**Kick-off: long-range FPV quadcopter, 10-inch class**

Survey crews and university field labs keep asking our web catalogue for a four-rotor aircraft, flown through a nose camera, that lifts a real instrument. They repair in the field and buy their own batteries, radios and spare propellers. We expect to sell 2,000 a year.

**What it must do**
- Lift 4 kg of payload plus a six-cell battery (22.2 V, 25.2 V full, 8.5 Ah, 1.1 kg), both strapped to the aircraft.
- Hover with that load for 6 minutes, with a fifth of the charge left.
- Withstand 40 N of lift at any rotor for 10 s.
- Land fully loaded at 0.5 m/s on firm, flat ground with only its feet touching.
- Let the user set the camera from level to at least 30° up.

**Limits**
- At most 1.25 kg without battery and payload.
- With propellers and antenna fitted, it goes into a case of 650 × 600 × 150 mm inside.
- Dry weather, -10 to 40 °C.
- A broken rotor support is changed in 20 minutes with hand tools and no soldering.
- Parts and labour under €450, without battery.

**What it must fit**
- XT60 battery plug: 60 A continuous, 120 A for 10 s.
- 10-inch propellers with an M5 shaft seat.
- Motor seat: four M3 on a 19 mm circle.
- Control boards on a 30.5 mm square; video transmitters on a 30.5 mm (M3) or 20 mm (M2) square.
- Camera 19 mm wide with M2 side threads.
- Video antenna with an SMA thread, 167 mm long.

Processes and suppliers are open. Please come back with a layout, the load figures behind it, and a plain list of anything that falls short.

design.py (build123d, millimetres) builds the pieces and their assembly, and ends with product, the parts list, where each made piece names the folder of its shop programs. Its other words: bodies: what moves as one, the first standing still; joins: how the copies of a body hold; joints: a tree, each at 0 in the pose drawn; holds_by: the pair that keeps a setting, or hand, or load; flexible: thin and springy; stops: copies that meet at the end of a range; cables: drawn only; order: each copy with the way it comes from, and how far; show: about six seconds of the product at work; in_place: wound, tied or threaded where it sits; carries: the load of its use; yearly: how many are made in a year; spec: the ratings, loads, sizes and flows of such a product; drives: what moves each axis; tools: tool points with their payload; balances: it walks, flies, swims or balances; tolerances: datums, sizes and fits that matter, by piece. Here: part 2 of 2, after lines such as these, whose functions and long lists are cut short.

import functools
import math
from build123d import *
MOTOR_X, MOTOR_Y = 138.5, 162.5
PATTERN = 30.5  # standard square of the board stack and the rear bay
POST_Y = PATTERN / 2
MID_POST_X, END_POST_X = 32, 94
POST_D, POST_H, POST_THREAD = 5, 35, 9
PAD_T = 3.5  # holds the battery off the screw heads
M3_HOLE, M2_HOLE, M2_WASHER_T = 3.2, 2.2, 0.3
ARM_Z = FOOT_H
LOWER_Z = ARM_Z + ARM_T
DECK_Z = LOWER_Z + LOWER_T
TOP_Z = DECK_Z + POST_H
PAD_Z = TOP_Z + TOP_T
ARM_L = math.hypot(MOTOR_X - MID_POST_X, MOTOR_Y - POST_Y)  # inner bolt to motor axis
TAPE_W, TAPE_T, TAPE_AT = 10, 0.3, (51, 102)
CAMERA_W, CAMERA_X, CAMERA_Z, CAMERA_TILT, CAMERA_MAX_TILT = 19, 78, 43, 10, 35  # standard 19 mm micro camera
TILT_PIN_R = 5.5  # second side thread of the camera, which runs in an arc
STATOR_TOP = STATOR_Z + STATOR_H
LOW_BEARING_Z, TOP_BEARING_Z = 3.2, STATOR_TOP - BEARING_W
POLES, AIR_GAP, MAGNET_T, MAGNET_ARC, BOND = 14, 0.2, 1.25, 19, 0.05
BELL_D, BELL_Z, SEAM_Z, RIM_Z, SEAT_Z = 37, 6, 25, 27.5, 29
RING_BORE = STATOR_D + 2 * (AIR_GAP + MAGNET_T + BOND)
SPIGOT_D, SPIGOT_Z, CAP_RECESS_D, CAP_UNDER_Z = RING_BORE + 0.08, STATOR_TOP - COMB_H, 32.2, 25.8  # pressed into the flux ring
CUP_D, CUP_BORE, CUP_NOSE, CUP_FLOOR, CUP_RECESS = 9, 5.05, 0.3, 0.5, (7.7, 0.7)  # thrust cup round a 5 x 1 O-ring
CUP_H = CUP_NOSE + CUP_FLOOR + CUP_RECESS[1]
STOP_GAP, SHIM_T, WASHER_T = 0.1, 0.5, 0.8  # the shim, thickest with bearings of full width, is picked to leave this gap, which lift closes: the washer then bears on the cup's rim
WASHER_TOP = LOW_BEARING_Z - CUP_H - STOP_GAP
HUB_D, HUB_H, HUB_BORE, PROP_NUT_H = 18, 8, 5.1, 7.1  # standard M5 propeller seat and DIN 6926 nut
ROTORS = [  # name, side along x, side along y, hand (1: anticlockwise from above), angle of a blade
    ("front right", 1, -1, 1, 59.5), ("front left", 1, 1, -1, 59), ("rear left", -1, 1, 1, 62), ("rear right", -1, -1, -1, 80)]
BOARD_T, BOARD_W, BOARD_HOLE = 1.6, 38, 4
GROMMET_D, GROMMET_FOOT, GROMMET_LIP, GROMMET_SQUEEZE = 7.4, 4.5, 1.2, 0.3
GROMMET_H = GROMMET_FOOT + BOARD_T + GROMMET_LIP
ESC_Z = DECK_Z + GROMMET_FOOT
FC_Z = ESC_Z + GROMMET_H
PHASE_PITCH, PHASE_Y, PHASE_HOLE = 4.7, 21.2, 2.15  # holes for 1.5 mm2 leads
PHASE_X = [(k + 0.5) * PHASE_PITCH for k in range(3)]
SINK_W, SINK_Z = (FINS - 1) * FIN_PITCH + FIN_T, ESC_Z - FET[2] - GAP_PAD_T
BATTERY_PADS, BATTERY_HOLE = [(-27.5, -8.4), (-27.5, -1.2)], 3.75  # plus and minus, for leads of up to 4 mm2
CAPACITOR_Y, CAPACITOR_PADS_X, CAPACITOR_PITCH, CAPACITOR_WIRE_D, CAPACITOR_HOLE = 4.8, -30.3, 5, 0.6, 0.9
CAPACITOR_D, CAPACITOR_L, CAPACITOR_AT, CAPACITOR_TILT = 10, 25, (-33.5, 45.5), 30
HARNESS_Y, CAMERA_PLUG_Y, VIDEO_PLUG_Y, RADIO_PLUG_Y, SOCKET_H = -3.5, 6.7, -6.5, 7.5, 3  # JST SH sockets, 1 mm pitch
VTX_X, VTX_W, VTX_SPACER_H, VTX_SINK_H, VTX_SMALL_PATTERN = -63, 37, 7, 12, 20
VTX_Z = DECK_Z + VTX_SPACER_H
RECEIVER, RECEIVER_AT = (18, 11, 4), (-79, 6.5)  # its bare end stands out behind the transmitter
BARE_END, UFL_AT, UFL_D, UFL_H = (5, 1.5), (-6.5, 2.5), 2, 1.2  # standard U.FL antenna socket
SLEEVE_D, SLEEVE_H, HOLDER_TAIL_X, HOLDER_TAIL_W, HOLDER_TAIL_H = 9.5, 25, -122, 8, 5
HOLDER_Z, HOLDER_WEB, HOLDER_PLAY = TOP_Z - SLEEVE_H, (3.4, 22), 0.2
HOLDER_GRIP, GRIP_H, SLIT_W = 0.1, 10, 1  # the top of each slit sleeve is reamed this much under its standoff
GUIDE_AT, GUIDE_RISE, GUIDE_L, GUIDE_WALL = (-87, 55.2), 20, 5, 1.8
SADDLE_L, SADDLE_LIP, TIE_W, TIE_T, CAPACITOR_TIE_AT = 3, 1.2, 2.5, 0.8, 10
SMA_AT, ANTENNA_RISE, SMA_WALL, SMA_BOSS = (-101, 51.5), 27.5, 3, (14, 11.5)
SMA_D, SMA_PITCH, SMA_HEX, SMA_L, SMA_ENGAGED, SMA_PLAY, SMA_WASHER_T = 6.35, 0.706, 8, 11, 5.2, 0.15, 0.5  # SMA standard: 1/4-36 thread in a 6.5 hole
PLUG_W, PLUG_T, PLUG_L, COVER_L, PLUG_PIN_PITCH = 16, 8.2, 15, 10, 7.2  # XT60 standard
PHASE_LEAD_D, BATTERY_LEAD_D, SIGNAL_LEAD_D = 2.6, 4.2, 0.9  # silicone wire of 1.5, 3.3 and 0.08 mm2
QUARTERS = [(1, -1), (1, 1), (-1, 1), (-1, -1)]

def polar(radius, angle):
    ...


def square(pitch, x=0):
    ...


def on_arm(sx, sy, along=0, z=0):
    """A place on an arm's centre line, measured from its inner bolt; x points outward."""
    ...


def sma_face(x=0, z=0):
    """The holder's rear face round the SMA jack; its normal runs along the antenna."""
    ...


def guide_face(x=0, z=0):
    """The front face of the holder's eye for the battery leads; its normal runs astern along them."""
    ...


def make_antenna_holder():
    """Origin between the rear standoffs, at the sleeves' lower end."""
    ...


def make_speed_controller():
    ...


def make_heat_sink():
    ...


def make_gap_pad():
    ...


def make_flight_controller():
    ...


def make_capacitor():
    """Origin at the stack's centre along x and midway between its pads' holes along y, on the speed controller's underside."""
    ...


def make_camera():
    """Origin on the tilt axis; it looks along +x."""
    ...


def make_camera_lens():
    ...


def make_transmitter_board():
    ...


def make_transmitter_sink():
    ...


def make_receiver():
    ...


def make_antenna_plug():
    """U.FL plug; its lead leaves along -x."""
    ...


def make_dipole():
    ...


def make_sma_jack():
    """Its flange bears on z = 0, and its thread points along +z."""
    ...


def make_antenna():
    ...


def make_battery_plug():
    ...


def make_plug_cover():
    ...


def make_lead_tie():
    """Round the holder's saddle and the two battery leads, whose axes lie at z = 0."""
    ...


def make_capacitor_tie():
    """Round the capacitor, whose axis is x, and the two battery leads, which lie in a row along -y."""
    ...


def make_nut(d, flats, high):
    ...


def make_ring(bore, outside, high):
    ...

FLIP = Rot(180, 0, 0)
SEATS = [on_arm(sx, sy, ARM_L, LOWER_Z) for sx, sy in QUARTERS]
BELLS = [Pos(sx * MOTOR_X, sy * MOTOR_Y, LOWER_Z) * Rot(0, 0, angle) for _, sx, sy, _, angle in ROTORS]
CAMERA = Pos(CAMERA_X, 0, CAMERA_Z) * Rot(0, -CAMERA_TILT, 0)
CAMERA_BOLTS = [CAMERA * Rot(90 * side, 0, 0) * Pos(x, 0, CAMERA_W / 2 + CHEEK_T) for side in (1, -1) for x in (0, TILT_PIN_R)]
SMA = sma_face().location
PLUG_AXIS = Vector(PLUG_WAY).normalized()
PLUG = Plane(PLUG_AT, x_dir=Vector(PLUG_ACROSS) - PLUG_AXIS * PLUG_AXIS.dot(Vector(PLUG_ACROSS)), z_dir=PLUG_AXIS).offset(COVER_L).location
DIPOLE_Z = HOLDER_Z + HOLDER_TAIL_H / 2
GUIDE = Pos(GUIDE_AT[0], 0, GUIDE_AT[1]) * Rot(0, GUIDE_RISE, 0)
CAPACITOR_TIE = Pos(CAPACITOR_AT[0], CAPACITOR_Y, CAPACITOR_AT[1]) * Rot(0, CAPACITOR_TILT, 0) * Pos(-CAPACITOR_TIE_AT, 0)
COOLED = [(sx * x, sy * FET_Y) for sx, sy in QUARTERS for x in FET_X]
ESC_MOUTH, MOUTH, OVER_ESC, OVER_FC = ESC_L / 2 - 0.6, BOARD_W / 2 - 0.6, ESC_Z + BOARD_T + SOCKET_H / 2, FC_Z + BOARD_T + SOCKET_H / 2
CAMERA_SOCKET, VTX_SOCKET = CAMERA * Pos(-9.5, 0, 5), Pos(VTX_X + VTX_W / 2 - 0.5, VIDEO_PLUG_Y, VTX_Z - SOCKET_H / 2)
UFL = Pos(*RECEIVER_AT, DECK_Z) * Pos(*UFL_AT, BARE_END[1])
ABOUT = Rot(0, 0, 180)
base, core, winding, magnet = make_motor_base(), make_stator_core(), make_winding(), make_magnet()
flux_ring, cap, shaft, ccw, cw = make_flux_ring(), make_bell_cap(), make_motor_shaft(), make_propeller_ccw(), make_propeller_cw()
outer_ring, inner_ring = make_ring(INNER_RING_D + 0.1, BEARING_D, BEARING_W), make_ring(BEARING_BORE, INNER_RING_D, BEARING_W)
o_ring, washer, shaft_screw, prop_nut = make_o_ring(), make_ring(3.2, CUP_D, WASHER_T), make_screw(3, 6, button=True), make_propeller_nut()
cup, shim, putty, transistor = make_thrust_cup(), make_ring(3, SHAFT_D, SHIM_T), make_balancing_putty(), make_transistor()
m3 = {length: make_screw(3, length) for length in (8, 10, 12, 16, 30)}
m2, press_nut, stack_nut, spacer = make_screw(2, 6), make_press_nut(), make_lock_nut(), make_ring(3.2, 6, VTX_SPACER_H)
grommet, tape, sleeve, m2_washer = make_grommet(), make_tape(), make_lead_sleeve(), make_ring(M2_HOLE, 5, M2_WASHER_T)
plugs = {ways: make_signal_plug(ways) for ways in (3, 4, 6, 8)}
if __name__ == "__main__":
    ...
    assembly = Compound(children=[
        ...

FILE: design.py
        *[seat * Pos(0, 0, z) * outer_ring for seat in SEATS for z in (LOW_BEARING_Z, TOP_BEARING_Z)],  # Bearing outer ring
        *[bell * Pos(0, 0, z) * inner_ring for bell in BELLS for z in (LOW_BEARING_Z, TOP_BEARING_Z)],  # Bearing inner ring
        *[bell * shaft for bell in BELLS],  # Motor shaft
        *[bell * cap for bell in BELLS],  # Bell cap
        *[bell * flux_ring for bell in BELLS],  # Flux ring
        *[bell * Rot(0, 0, 360 / POLES * k - MAGNET_ARC / 2) * magnet for bell in BELLS for k in range(POLES)],  # Magnet
        *[bell * putty for bell in BELLS],  # Balancing putty
        *[bell * Pos(0, 0, LOW_BEARING_Z - CUP_H) * cup for bell in BELLS],  # Thrust cup
        *[bell * Pos(0, 0, WASHER_TOP + (STOP_GAP + CUP_RECESS[1]) / 2) * o_ring for bell in BELLS],  # O-ring
        *[bell * Pos(0, 0, WASHER_TOP) * shim for bell in BELLS],  # Shaft shim
        *[bell * Pos(0, 0, WASHER_TOP - WASHER_T) * washer for bell in BELLS],  # Shaft washer
        *[bell * Pos(0, 0, WASHER_TOP - WASHER_T) * FLIP * shaft_screw for bell in BELLS],  # Shaft screw
        *[bell * Pos(0, 0, SEAT_Z) * ccw for bell in BELLS[0::2]],  # Propeller CCW
        *[bell * Pos(0, 0, SEAT_Z) * cw for bell in BELLS[1::2]],  # Propeller CW
        *[bell * Pos(0, 0, SEAT_Z + HUB_H) * prop_nut for bell in BELLS],  # Propeller nut
        *[on_arm(sx, sy, at, ARM_Z) * tape for sx, sy in QUARTERS for at in TAPE_AT],  # Tape band
        *[seat * Pos(-BELL_D / 2 - 5, 0) * sleeve for seat in SEATS],  # Lead sleeve
        Pos(0, 0, ESC_Z) * make_speed_controller(),  # Speed controller-1
        *[Pos(x, y, ESC_Z) * transistor for x, y in COOLED],  # Transistor
        Pos(0, 0, SINK_Z) * make_gap_pad(),  # Gap pad-1
        Pos(0, 0, SINK_Z) * make_heat_sink(),  # Heat sink-1
        Pos(0, 0, FC_Z) * make_flight_controller(),  # Flight controller-1
        *[Pos(x, y, DECK_Z + k * GROMMET_H) * grommet for k in (0, 1) for x, y in square(PATTERN)],  # Grommet
        *[Pos(x, y, LOWER_Z) * FLIP * m3[30] for x, y in square(PATTERN)],  # Stack screw
        *[Pos(x, y, DECK_Z + 2 * GROMMET_H - GROMMET_SQUEEZE) * stack_nut for x, y in square(PATTERN)],  # Stack nut
        Pos(0, CAPACITOR_Y, ESC_Z) * make_capacitor(),  # Capacitor-1
        CAPACITOR_TIE * make_capacitor_tie(),  # Capacitor tie-1
        GUIDE * Pos(SADDLE_L / 2, 0) * make_lead_tie(),  # Lead tie-1
        *[place * plugs[8] for place in (Pos(ESC_MOUTH, 0, OVER_ESC), Pos(MOUTH, HARNESS_Y, OVER_FC))],  # Harness plug
        *[place * plugs[3] for place in (Pos(MOUTH, CAMERA_PLUG_Y, OVER_FC), CAMERA_SOCKET * ABOUT)],  # Camera plug
        *[place * plugs[6] for place in (Pos(-MOUTH, VIDEO_PLUG_Y, OVER_FC) * ABOUT, VTX_SOCKET)],  # Video plug
        Pos(-MOUTH, RADIO_PLUG_Y, OVER_FC) * ABOUT * plugs[4],  # Radio plug-1
        PLUG * make_battery_plug(),  # Battery plug-1
        PLUG * make_plug_cover(),  # Plug cover-1
        CAMERA * make_camera(),  # Camera-1
        CAMERA * make_camera_lens(),  # Camera lens-1
        *[place * m2_washer for place in CAMERA_BOLTS],  # Camera washer
        *[place * Pos(0, 0, M2_WASHER_T) * m2 for place in CAMERA_BOLTS],  # Camera screw
        Pos(VTX_X, 0, VTX_Z) * make_transmitter_board(),  # Transmitter board-1
        Pos(VTX_X, 0, VTX_Z + BOARD_T) * make_transmitter_sink(),  # Transmitter heat sink-1
        *[Pos(x, y, DECK_Z) * spacer for x, y in square(PATTERN, VTX_X)],  # Transmitter spacer
        *[Pos(x, y, LOWER_Z) * FLIP * m3[16] for x, y in square(PATTERN, VTX_X)],  # Transmitter screw
        Pos(*RECEIVER_AT, DECK_Z) * make_receiver(),  # Receiver-1
        UFL * make_antenna_plug(),  # Antenna plug-1
        Pos(-END_POST_X, 0, HOLDER_Z) * make_antenna_holder(),  # Antenna holder-1
        Pos(HOLDER_TAIL_X, 0, DIPOLE_Z) * make_dipole(),  # Receiver antenna-1
        SMA * Pos(0, 0, -SMA_WALL) * make_sma_jack(),  # SMA jack-1
        SMA * make_ring(SMA_D + SMA_PLAY, 10, SMA_WASHER_T),  # SMA washer-1
        SMA * Pos(0, 0, SMA_WASHER_T) * make_nut(SMA_D, SMA_HEX, 1.8),  # SMA nut-1
        SMA * Pos(0, 0, SMA_L - SMA_WALL - SMA_ENGAGED) * make_antenna(),  # Video antenna-1
    ])


# ---------------------------------------------------------------- wiring
def copies(name, count, first=1):
    return [f"{name}-{k}" for k in range(first, first + count)]


def lead(d, colour, *stations):
    """A cable through stations (point, direction) on the frame, or (point, direction, body)."""
    return {"d": d, "finish": f"{colour} rubber", "through": [[s[2] if len(s) > 2 else "frame", list(s[0]), list(s[1])] for s in stations]}


def phase_lead(sx, sy, k):
    """From under the winding, along the arm and through the air to a pad; k = 0 lies nearest the middle of the body."""
    across, z = sx * sy * (1 - k) * (PHASE_LEAD_D + 0.02), LOWER_Z + PHASE_LEAD_D / 2 + 0.05
    inward = on_arm(sx, sy, -1).position - on_arm(sx, sy).position
    run = [((on_arm(sx, sy, at) * Pos(0, across, z + rise)).position, inward + Vector(0, 0, dip)) for at, rise, dip in (
        (ARM_L - 11, 3.6, -1), (ARM_L - 18, 0.45, -0.05), (ARM_L - 30, 0.45, 0), (ARM_L - 45, 0, 0), (TAPE_AT[1], 0, 0), (TAPE_AT[0] + TAPE_W / 2, 0, 0), (TAPE_AT[0] - TAPE_W / 2, 0, 0))]
    return lead(PHASE_LEAD_D, "black", *run,
                ((sx * (40 + k), sy * (47.5 - 3.1 * k), DECK_Z + 2.7), (-sx, -sy * 0.45, 0.2)),
                ((sx * (12 + 3.6 * k), sy * (37 - 2.4 * k), ESC_Z + 1.5), (-sx, -sy * 0.65, 0.15)),
                ((sx * PHASE_X[k], sy * PHASE_Y, ESC_Z + BOARD_T + PHASE_LEAD_D / 2), (0, -sy, 0)))


def battery_lead(k, colour):
    """Up beside the capacitor, then low enough for a battery strap to pass under the top plate behind it, and out through the holder's eye."""
    (x, y), side = BATTERY_PADS[k], 2 * k - 1
    cup, across, through = (PLUG * Pos(side * PLUG_PIN_PITCH / 2, 0, -4)).position, side * BATTERY_LEAD_D / 2, guide_face().z_dir
    tied = (CAPACITOR_TIE * Pos(0, -CAPACITOR_D / 2 - (1.5 - k) * BATTERY_LEAD_D)).position
    clear_of_plate = [((-103.5, -3, 60.2), (-1, -0.3, 0.25)), ((-102.5, 1, 63), (-1, -0.35, 0.65))][k]
    return lead(BATTERY_LEAD_D, colour, ((x, y, ESC_Z + BOARD_T), (0, -0.15 * k, 1)), (tied, (-1, 0, 0.58)), ((-57, tied.Y, TOP_Z - 5.5), (-1, 0.1, 0)), ((-72, across - 0.8, TOP_Z - 7), (-1, 0.15, -0.1)),
                *[((GUIDE * Pos(along, across)).position, through) for along in (SADDLE_L + SADDLE_LIP, -GUIDE_L)],
                clear_of_plate, (cup - PLUG_AXIS * (COVER_L - 4), PLUG_AXIS), (cup, PLUG_AXIS))


def loom(colours, *stations):
    """Thin wires side by side at the sockets' pitch, through stations (point, direction, twist in degrees from lying flat) or (point, direction, twist, body)."""
    return [lead(SIGNAL_LEAD_D, WIRE[colour], *[(Vector(at) + Vector(0, *polar(k - (len(colours) - 1) / 2, twist)), way, *body) for at, way, twist, *body in stations])
            for k, colour in enumerate(colours)]


AHEAD, ASTERN, UP, DOWN = (1, 0, 0), (-1, 0, 0), (0, 0, 1), (0, 0, -1)
ALONG_ANTENNA = sma_face().z_dir
WIRE = {"black": "black", "red": "#d8301c", "green": "#4c9a3c", "yellow": "#d8c828", "white": "#e8e8e4"}
CABLES = [
    battery_lead(0, "#e8401c"), battery_lead(1, "black"),
    *[phase_lead(sx, sy, k) for sx, sy in QUARTERS for k in range(3)],
    *loom(("black", "red", "green", "yellow", "green", "yellow", "green", "yellow"), ((ESC_MOUTH, 0, OVER_ESC), AHEAD, 0), ((35, HARNESS_Y, OVER_ESC - 1), AHEAD, 0),
          ((40.5, HARNESS_Y, (OVER_ESC + OVER_FC) / 2), UP, 0), ((35, HARNESS_Y, OVER_FC + 1), ASTERN, 0), ((MOUTH, HARNESS_Y, OVER_FC), ASTERN, 0)),
    *loom(("red", "black", "yellow"), ((MOUTH, CAMERA_PLUG_Y, OVER_FC), AHEAD, 0), ((26, CAMERA_PLUG_Y + 0.5, OVER_FC), (1, 0.2, 0), 0), ((MID_POST_X, 10.8, 46), UP, 0),
          ((40, 8, 54), (1, -0.3, 0), 0), ((58, 0.5, 46), (1, -0.1, -0.15), 0), (CAMERA_SOCKET.position, (CAMERA * Pos(1, 0, 0)).position - CAMERA.position, 0, "camera")),
    *loom(("red", "red", "black", "black", "yellow", "white"), ((-MOUTH, VIDEO_PLUG_Y, OVER_FC), ASTERN, 0), ((-MOUTH - 2, VIDEO_PLUG_Y, OVER_FC), ASTERN, 0),
          ((-28, -11.2, 40.5), (-1, -0.4, -0.1), 90), ((-34, -11.3, 37.5), (-1, 0.3, -0.8), 90), (VTX_SOCKET.position + Vector(2, 0, 0), ASTERN, 0), (VTX_SOCKET.position, ASTERN, 0)),
    *loom(("red", "black", "white", "green"), ((-MOUTH, RADIO_PLUG_Y, OVER_FC), ASTERN, 0), ((-MOUTH - 2, RADIO_PLUG_Y, OVER_FC), ASTERN, 0), ((-30.5, 10.2, 36), (-1, 0, -0.8), 0),
          ((-44, RECEIVER_AT[1], DECK_Z + 2), ASTERN, 0), ((RECEIVER_AT[0] + RECEIVER[0] / 2, RECEIVER_AT[1], DECK_Z + 2), ASTERN, 0)),
    lead(1.1, "black", ((UFL * Pos(-4, 0, UFL_H + 0.2)).position, ASTERN), ((-102, 4, DECK_Z + 6), (-1, -0.45, 0.45)), ((HOLDER_TAIL_X + 5, 0, DIPOLE_Z), ASTERN)),
    lead(1.8, "black", ((VTX_X - VTX_W / 2 - 3, 0, VTX_Z + BOARD_T + 3), UP), ((SMA * Pos(0, 0, -SMA_WALL - 6)).position, ALONG_ANTENNA)),
]


# ---------------------------------------------------------------- joins and order of assembly
def propeller(n):
    return f"Propeller {'CCW' if ROTORS[n - 1][3] > 0 else 'CW'}-{(n + 1) // 2}"


def magnets(n):
    return copies("Magnet", POLES, POLES * (n - 1) + 1)


def bearing(k):
    return [f"Bearing outer ring-{k}", f"Bearing inner ring-{k}"]


def rotor(n):
    return [f"{name}-{n}" for name in ("Motor shaft", "Bell cap", "Flux ring", "Balancing putty", "Thrust cup", "O-ring", "Shaft shim", "Shaft washer", "Shaft screw", "Propeller nut")] + [
        propeller(n), *magnets(n), *copies("Bearing inner ring", 2, 2 * n - 1)]


def corner_joins(n):
    return [[f"Stator core-{n}", f"Motor base-{n}", "glue"], [f"Bell cap-{n}", f"Flux ring-{n}", "press"], [f"Motor shaft-{n}", f"Bell cap-{n}", "press"],
            *[[name, f"Flux ring-{n}", "glue"] for name in (*magnets(n), f"Balancing putty-{n}")],
            *[[name, f"Motor base-{n}", "press"] for name in copies("Bearing outer ring", 2, 2 * n - 1)],  # a light press with retaining compound
            [f"Bearing inner ring-{2 * n}", f"Motor shaft-{n}", "press"],  # a sliding fit: its balls hold it up against the collar
            [f"Press nut-{n}", "Lower plate-1", "press"], [f"Foot-{n}", f"Arm-{n}", "glue"],
            *[[name, f"Arm-{n}", "glue"] for name in copies("Tape band", 2, 2 * n - 1)]]


def locked_screws(n):
    pairs = [(f"Shaft screw-{n}", f"Motor shaft-{n}"), (f"Outer arm bolt-{n}", f"Press nut-{n}"), (f"Transmitter screw-{n}", "Transmitter heat sink-1"),
             *[(name, f"Motor base-{n}") for screw in ("Motor screw", "Brace screw") for name in copies(screw, 2, 2 * n - 1)],
             *[(name, f"Standoff-{n}") for name in (f"Inner arm bolt-{n}", f"Top screw-{n}")],
             *[(name, f"Standoff-{n + 4}") for name in (f"End screw-{n}", f"Top screw-{n + 4}")]]
    return [[*pair, "glue"] for pair in pairs]  # medium thread lock, which a hex key undoes


def put(names, way, travel):
    return {"put": [names] if isinstance(names, str) else names, "from": list(way), "travel": travel}


def motor_steps(n):
    bell = [{"put": [f"Flux ring-{n}"]}, put(f"Bell cap-{n}", UP, 10), put(magnets(n), DOWN, 20), put(f"Motor shaft-{n}", DOWN, 45),
            {"put": [f"Balancing putty-{n}"], "in_place": "poured"}]  # each bell is spun on its journal and trimmed to grade G6.3, 0.17 g mm
    return [{"group": f"motor {n}", "steps": [
        {"put": [f"Motor base-{n}"]}, put(bearing(2 * n - 1), DOWN, 12), put(bearing(2 * n), UP, 8), put([f"Stator core-{n}", f"Stator winding-{n}"], UP, 20),
        {"group": f"bell {n}", "steps": bell}, put(f"@bell {n}", UP, 30),
        *[put(f"{name}-{n}", DOWN, 6) for name in ("Thrust cup", "O-ring", "Shaft shim", "Shaft washer")], put(f"Shaft screw-{n}", DOWN, 10)]}, put(f"@motor {n}", UP, 15)]


def board_steps(name, first, *beneath):
    return [{"group": name, "steps": [{"put": [f"{name}-1"]}, *[put(names, DOWN, 10) for names in (*beneath, copies("Grommet", 4, first))]]}, put(f"@{name}", UP, 40)]


CARBON = {"material": "phenolic laminate", "finish": "#1d1e20 plastic"}
BLACK, ANODISED = "#18181a plastic", "#161618 anodised aluminium"
KV, VOLTS, THRUST = 900, 25.2, 40
MOTOR_AMPS, PEAK_AMPS = 40, 65  # what a winding bears for good, and for 10 s
SUPPLY_AMPS, SUPPLY_PEAK_AMPS = 60, 120  # the same for the plug and its leads
TRANSISTOR = "FDMS8350LET40"  # 40 V, 0.85 milliohm, 175 C
TORQUE_PER_AMP = 60 / (2 * math.pi * KV)
STATOR = {"bought": "wound brushless stator 3115, 12 slots, 900 rpm/V, 25.2 V, 40 A and 65 A for 10 s, with leads of 1.5 mm2"}
TRANSMITTER = {"bought": "video transmitter 5.8 GHz 2.5 W with heat sink and fan, 9 V 1 A"}
CAMERA_UNIT = {"bought": "FPV camera 19 mm, 1/2.7 inch CMOS, 1200 TVL, brass M2 inserts, 5 V 0.2 A"}
PLUG_UNIT = {"bought": "XT60H battery plug with cover, 60 A"}
PIGTAIL = {"bought": "SMA bulkhead jack with nut, on an MMCX pigtail"}


def thread(male, d, pitch, start, end):
    return {"male": male, "d": d, "pitch": pitch, "from": list(start), "to": list(end)}


product = {
    "name": "Long-range FPV quadcopter, 10 inch",
    "yearly": 2000,
    "pieces": {
        "Lower plate": {"folder": "lower_plate", **CARBON},
        "Belly plate": {"folder": "belly_plate", **CARBON},
        "Top plate": {"folder": "top_plate", **CARBON},
        "Arm": {"folder": "arm", **CARBON},
        "Brace": {"folder": "brace", **CARBON},
        "Camera plate": {"folder": "camera_plate", **CARBON},
        "Battery pad": {"folder": "battery_pad", "material": "rubber EPDM", "finish": "black rubber"},
        "Foot": {"folder": "foot", "material": "rubber EPDM", "finish": "black rubber"},
        "Standoff": {"folder": "standoff", "material": "aluminium 6061-T6", "finish": "#f0501e anodised aluminium"},
        "Antenna holder": {"folder": "antenna_holder", "material": "PA12", "finish": BLACK},
        "Motor base": {"folder": "motor_base", "material": "aluminium 6061-T6", "finish": ANODISED},
        "Bell cap": {"folder": "bell_cap", "material": "aluminium 7075-T6", "finish": ANODISED},
        "Flux ring": {"folder": "flux_ring", "material": "mild steel S235", "finish": "black paint"},
        "Motor shaft": {"folder": "motor_shaft", "material": "stainless steel 420", "finish": "stainless steel"},
        "Thrust cup": {"folder": "thrust_cup", "material": "brass C360", "finish": "brass"},
        "Propeller CCW": {"folder": "propeller_ccw", "material": "PA6-GF30", "finish": "#2b2c2e plastic"},
        "Propeller CW": {"folder": "propeller_cw", "material": "PA6-GF30", "finish": "#2b2c2e plastic"},
        "Speed controller": {"folder": "speed_controller", "material": "FR4", "finish": BLACK},
        "Heat sink": {"folder": "heat_sink", "material": "aluminium 6063-T6", "finish": ANODISED},
        "Gap pad": {"folder": "gap_pad", "material": "rubber", "finish": "grey rubber"},
        "Flight controller": {"folder": "flight_controller", "material": "FR4", "finish": BLACK},
        "Stator core": {**STATOR, "material": "electrical steel M270-35A", "finish": "dark grey paint", "grams": 35},
        "Stator winding": {**STATOR, "material": "copper", "finish": "#6e3420 paint", "grams": 24},
        "Magnet": {"bought": "arc magnet NdFeB N52H, 15 x 5.4 x 1.25", "finish": "nickel", "grams": 0.76},
        "Bearing outer ring": {"bought": "BEARING 685"},
        "Bearing inner ring": {"bought": "BEARING 685"},
        "O-ring": {"bought": "ORING 5x1"},
        "Balancing putty": {"bought": "filled epoxy resin for balancing", "material": "resin", "finish": "#2858b0 plastic", "grams": 0.04},
        "Shaft shim": {"bought": "shim ring 3 x 5, picked from 0.1 to 0.5 thick", "material": "stainless steel 304", "finish": "stainless steel", "grams": 0.02},
        "Shaft washer": {"bought": "large washer M3, 9 x 0.8, to ISO 7093", "material": "stainless steel 304", "finish": "stainless steel", "grams": 0.35},
        "Shaft screw": {"bought": "ISO7380 M3x6"},
        "Propeller nut": {"bought": "flanged nylon-insert locknut M5, DIN 6926", "material": "steel C45", "finish": "blackened steel", "grams": 1.8,
                          "threads": [thread(False, 5, 0.8, (0, 0, 0), (0, 0, PROP_NUT_H))]},
        "Press nut": {"bought": "CLINCH M3", "finish": "stainless steel"},  # the kind for laminate, whose knurled shank cuts in
        **{name: {"bought": f"ISO7380 {size}", "finish": "blackened steel"} for name, size in (("Outer arm bolt", "M3x14"), ("Inner arm bolt", "M3x20"), ("Brace screw", "M3x16"))},
        **{name: {"bought": f"ISO4762 {size}", "finish": "blackened steel"} for name, size in (
            ("End screw", "M3x10"), ("Top screw", "M3x8"), ("Motor screw", "M3x12"), ("Stack screw", "M3x30"), ("Transmitter screw", "M3x16"), ("Camera screw", "M2x6"))},
        "Camera washer": {"bought": "ISO7089 M2", "finish": "blackened steel"},
        "Stack nut": {"bought": "ISO10511 M3", "finish": "blackened steel"},
        "Grommet": {"bought": "silicone damping grommet M3 for a 4 mm hole", "material": "silicone", "finish": "#d8c010 rubber", "grams": 0.25},
        "Transmitter spacer": {"bought": "nylon spacer 6 x 3.2 x 7", "material": "PA6", "finish": BLACK, "grams": 0.2},
        "Tape band": {"bought": "self-adhesive cloth tape, 10 mm", "material": "fabric", "finish": "black rubber", "grams": 0.3},
        "Lead sleeve": {"bought": "heat-shrink sleeve 8 mm", "material": "LDPE", "finish": "black rubber", "grams": 0.2, "flexible": True},
        "Transistor": {"bought": f"MOSFET {TRANSISTOR}, 5 x 6", "material": "copper", "finish": BLACK, "grams": 0.1},
        "Capacitor": {"bought": "electrolytic capacitor 1000 uF 35 V, low ESR, 10 x 25, with sleeved leads of 20 mm", "material": "aluminium 1050-H14", "finish": BLACK, "grams": 4},
        **{name: {"bought": "cable tie 2.5 x 100, cut short", "material": "PA6", "finish": BLACK, "grams": 0.15, "flexible": True} for name in ("Lead tie", "Capacitor tie")},
        **{name: {"bought": f"JST SH plug, {ways} ways, 1 A", "material": "PBT-GF30", "finish": "white plastic", "grams": 0.05}
           for name, ways in (("Harness plug", 8), ("Camera plug", 3), ("Video plug", 6), ("Radio plug", 4))},
        "Battery plug": {**PLUG_UNIT, "material": "PA6", "finish": "#f5c420 plastic", "grams": 4},
        "Plug cover": {**PLUG_UNIT, "material": "PA6", "finish": "#606264 plastic", "grams": 1},
        "Camera": {**CAMERA_UNIT, "material": "ABS", "finish": BLACK, "grams": 8.5,
                   "threads": [thread(False, 2, 0.4, (x, side * CAMERA_W / 2, 0), (x, side * (CAMERA_W / 2 - 4.5), 0)) for side in (1, -1) for x in (0, TILT_PIN_R)]},
        "Camera lens": {**CAMERA_UNIT, "material": "glass", "finish": "#30343c plastic"},
        "Transmitter board": {**TRANSMITTER, "material": "FR4", "finish": "#8a8a80 plastic", "grams": 9},
        "Transmitter heat sink": {**TRANSMITTER, "material": "aluminium 6063-T6", "finish": "black paint", "grams": 24,
                                  "threads": [thread(False, 3, 0.5, (x, y, 0), (x, y, 6)) for x, y in square(PATTERN)]},
        "Receiver": {"bought": "radio receiver module 2.4 GHz, sleeved, 5 V 0.1 A", "material": "FR4", "finish": BLACK, "grams": 1.5},
        "Receiver antenna": {"bought": "T dipole antenna 2.4 GHz", "material": "copper", "finish": "#8c3420 plastic", "grams": 0.8, "flexible": True},
        "Antenna plug": {"bought": "U.FL plug, on the dipole's lead", "material": "brass C260", "finish": "brass", "grams": 0.05},
        "SMA washer": {"bought": "SMA bulkhead lock washer 1/4", "material": "brass C260", "finish": "brass", "grams": 0.2},
        "SMA jack": {**PIGTAIL, "material": "brass C360", "finish": "brass", "grams": 3, "threads": [thread(True, SMA_D, SMA_PITCH, (0, 0, 0), (0, 0, SMA_L))]},
        "SMA nut": {"bought": "SMA bulkhead nut 1/4-36", "material": "brass C360", "finish": "brass", "grams": 0.4, "threads": [thread(False, SMA_D, SMA_PITCH, (0, 0, 0), (0, 0, 1.8))]},

        "Video antenna": {"bought": "RHCP antenna 5.8 GHz, SMA plug", "material": "PC", "finish": BLACK, "grams": 14,
                          "threads": [thread(False, SMA_D, SMA_PITCH, (0, 0, 0), (0, 0, SMA_ENGAGED))]},
    },
    "tolerances": {
        "Bell cap": {"features": [{"at": [SPIGOT_D / 2, 0, (STATOR_TOP + SEAM_Z) / 2], "size": "h7"}]},
        "Flux ring": {"features": [{"at": [RING_BORE / 2, 0, (STATOR_TOP + SEAM_Z) / 2], "size": "H7"}]},
        "Antenna holder": {"features": [{"at": [0, side * POST_Y, SLEEVE_H - GRIP_H / 2], "d": POST_D - HOLDER_GRIP, "size": "H9"} for side in (1, -1)]}},
    "bodies": {"frame": ["Lower plate-1"], **{f"{r[0]} rotor": rotor(n) for n, r in enumerate(ROTORS, 1)},
               "camera": ["Camera-1", "Camera lens-1", *copies("Camera screw", 4), *copies("Camera washer", 4), "Camera plug-2"]},
    "joins": [*[join for n in range(1, 5) for join in corner_joins(n) + locked_screws(n)],
              *[[name, "Camera-1", "glue"] for name in copies("Camera screw", 4)],  # a nylon locking patch on each thread
              ["Receiver-1", "Lower plate-1", "glue"],  # double-sided tape
              ["Battery pad-1", "Top plate-1", "glue"], ["Capacitor-1", "Speed controller-1", "solder"],
              ["Capacitor tie-1", "Capacitor-1", "tie"], ["Lead tie-1", "Antenna holder-1", "tie"],
              *[join for name in copies("Transistor", len(COOLED)) for join in ([name, "Speed controller-1", "solder"], ["Gap pad-1", name, "glue"])], ["Heat sink-1", "Gap pad-1", "glue"],
              ["Antenna holder-1", "Standoff-7", "press"], ["Antenna holder-1", "Standoff-8", "press"], ["Receiver antenna-1", "Antenna holder-1", "glue"],
              ["Antenna plug-1", "Receiver-1", "press"]],
    "joints": [*[{"name": name, "type": "hinge", "on": "frame", "moves": f"{name} rotor", "at": [sx * MOTOR_X, sy * MOTOR_Y, LOWER_Z + STATOR_TOP], "axis": [0, 0, hand]}
                 for name, sx, sy, hand, _ in ROTORS],
               {"name": "camera tilt", "type": "hinge", "on": "frame", "moves": "camera", "at": [CAMERA_X, 0, CAMERA_Z], "axis": [0, -1, 0],
                "range": [-CAMERA_TILT, CAMERA_MAX_TILT - CAMERA_TILT], "holds_by": ["Camera washer-1", "Camera plate-1"]}],  # its four screws are slackened to set it
    "stops": [{"joint": "camera tilt", "at": at, "between": ["Camera screw-2", "Camera plate-1"]} for at in (-CAMERA_TILT, CAMERA_MAX_TILT - CAMERA_TILT)],
    "drives": [{"joint": r[0], "by": [f"Stator core-{n}", f"Flux ring-{n}"], "rated": round(TORQUE_PER_AMP * MOTOR_AMPS, 2), "peak": round(TORQUE_PER_AMP * PEAK_AMPS, 2),
                "speed": KV * VOLTS * 6, "brake": False} for n, r in enumerate(ROTORS, 1)],
    "tools": [{"on": "Top plate-1", "at": [0, 0, PAD_Z + PAD_T], "payload_kg": 4}],  # strapped round the plate with the battery; strap and battery are left off
    "carries": [{"on": ["Battery pad-1"], "newtons": 50}],  # battery and payload
    "balances": True,
    # Battery rail, 22.2 to 25.2 V from a six-cell pack on the XT60 plug: two 12 AWG leads to the speed controller, its capacitors and its surge clamp.
    # A shunt in the minus lead measures the current. By it the flight controller counts the charge used, and holds the four throttles together
    # to 120 A. Above 60 A, which the plug and leads bear for good, it warns the pilot, and after 10 s it eases the throttles back,
    # but never below the setting at which the aircraft holds its height.
    # Motors: three 1.5 mm2 leads each from one of the speed controller's four bridges, 60 A, and 65 A for 10 s; no brakes or encoders.
    # Eight-way harness: ground, battery (1 A), four throttle signals, the current signal and a second ground between the two boards.
    # 5 V, 1.5 A from the flight controller: camera (three wires, 0.2 A) and receiver (four wires, 0.1 A). 3.3 V, 0.6 A: processor, gyro, barometer, memory.
    # 9 V, 1.5 A from the flight controller: video transmitter and its fan (six wires, 1 A; the plug is too wide for the receiver's socket).
    # A coaxial lead joins each radio to its antenna. Spare pads on the flight controller take a GPS with compass and a beeper.
    # Stop: the radio's arming switch, or loss of the link, stops all four bridges; pulling the plug isolates them. As is usual, there is no fuse.
    "cables": CABLES,
    "order": [
        {"put": ["Lower plate-1"]}, put(copies("Press nut", 4), UP, 5), put("Receiver-1", UP, 8),
        put(copies("Transmitter spacer", 4), UP, 10), put(["Transmitter board-1", "Transmitter heat sink-1"], UP, 20), put(copies("Transmitter screw", 4), DOWN, 20),
        *[put(name, DOWN, 10) for name in copies("Arm", 4)], put("Belly plate-1", DOWN, 10), put(copies("Outer arm bolt", 4), DOWN, 18),
        put(copies("Standoff", 8), UP, 10), put(copies("Inner arm bolt", 4), DOWN, 24), put(copies("End screw", 4), DOWN, 14),
        *[step for n in range(1, 5) for step in motor_steps(n)],
        put(copies("Motor screw", 8), DOWN, 16), put(copies("Brace", 2), DOWN, 8), put(copies("Brace screw", 8), DOWN, 20),
        put(copies("Stack screw", 4), DOWN, 45), *board_steps("Speed controller", 1, copies("Transistor", len(COOLED)), "Gap pad-1", "Heat sink-1"), put("Capacitor-1", UP, 35),
        {"put": copies("Lead sleeve", 4), "in_place": "threaded"}, {"put": copies("Tape band", 8), "in_place": "wound"},
        *board_steps("Flight controller", 5), put(copies("Stack nut", 4), UP, 15),
        put(copies("Camera plate", 2), UP, 10), put(["Camera-1", "Camera lens-1"], UP, 35),
        *[put(copies(name, 2, first), (0, side, 0), 8) for first, side in ((1, -1), (3, 1)) for name in ("Camera washer", "Camera screw")],
        put([*copies("Harness plug", 2), "Camera plug-1", "Video plug-2"], AHEAD, 4), put(["Camera plug-2", "Video plug-1", "Radio plug-1"], ASTERN, 4),
        {"group": "antenna mount", "steps": [{"put": ["Antenna holder-1"]}, put("SMA jack-1", -ALONG_ANTENNA, 18), put("SMA washer-1", ALONG_ANTENNA, 10),
                                             put("SMA nut-1", ALONG_ANTENNA, 10), {"put": ["Receiver antenna-1"], "in_place": "threaded"}]}, put("@antenna mount", UP, 30),
        put("Antenna plug-1", UP, 40), {"put": ["Lead tie-1", "Capacitor tie-1"], "in_place": "tied"},
        put("Video antenna-1", ALONG_ANTENNA, 12), put("Top plate-1", UP, 10), put(copies("Top screw", 8), UP, 12), put("Battery pad-1", UP, 8),
        put(["Battery plug-1", "Plug cover-1"], PLUG_AXIS, 20),  # soldered to the leads once they are through the holder's eye
        put(copies("Foot", 4), DOWN, 10), put([propeller(n) for n in range(1, 5)], UP, 22), put(copies("Propeller nut", 4), UP, 14)],  # each propeller is first tried on a balancer
    "show": [{"move": {"camera tilt": 20}, "seconds": 1}, {"move": {r[0]: 360 for r in ROTORS}, "seconds": 1.5},
             {"move": {r[0]: 2520 for r in ROTORS}, "seconds": 3, "steady": True}, {"move": {"camera tilt": 0}, "seconds": 0.8}],
    "spec": {"grams": 1100, "volts": VOLTS, "loads": [{"on": f"Motor base-{n}", "newtons": THRUST, "way": list(UP)} for n in range(1, 5)]},
}
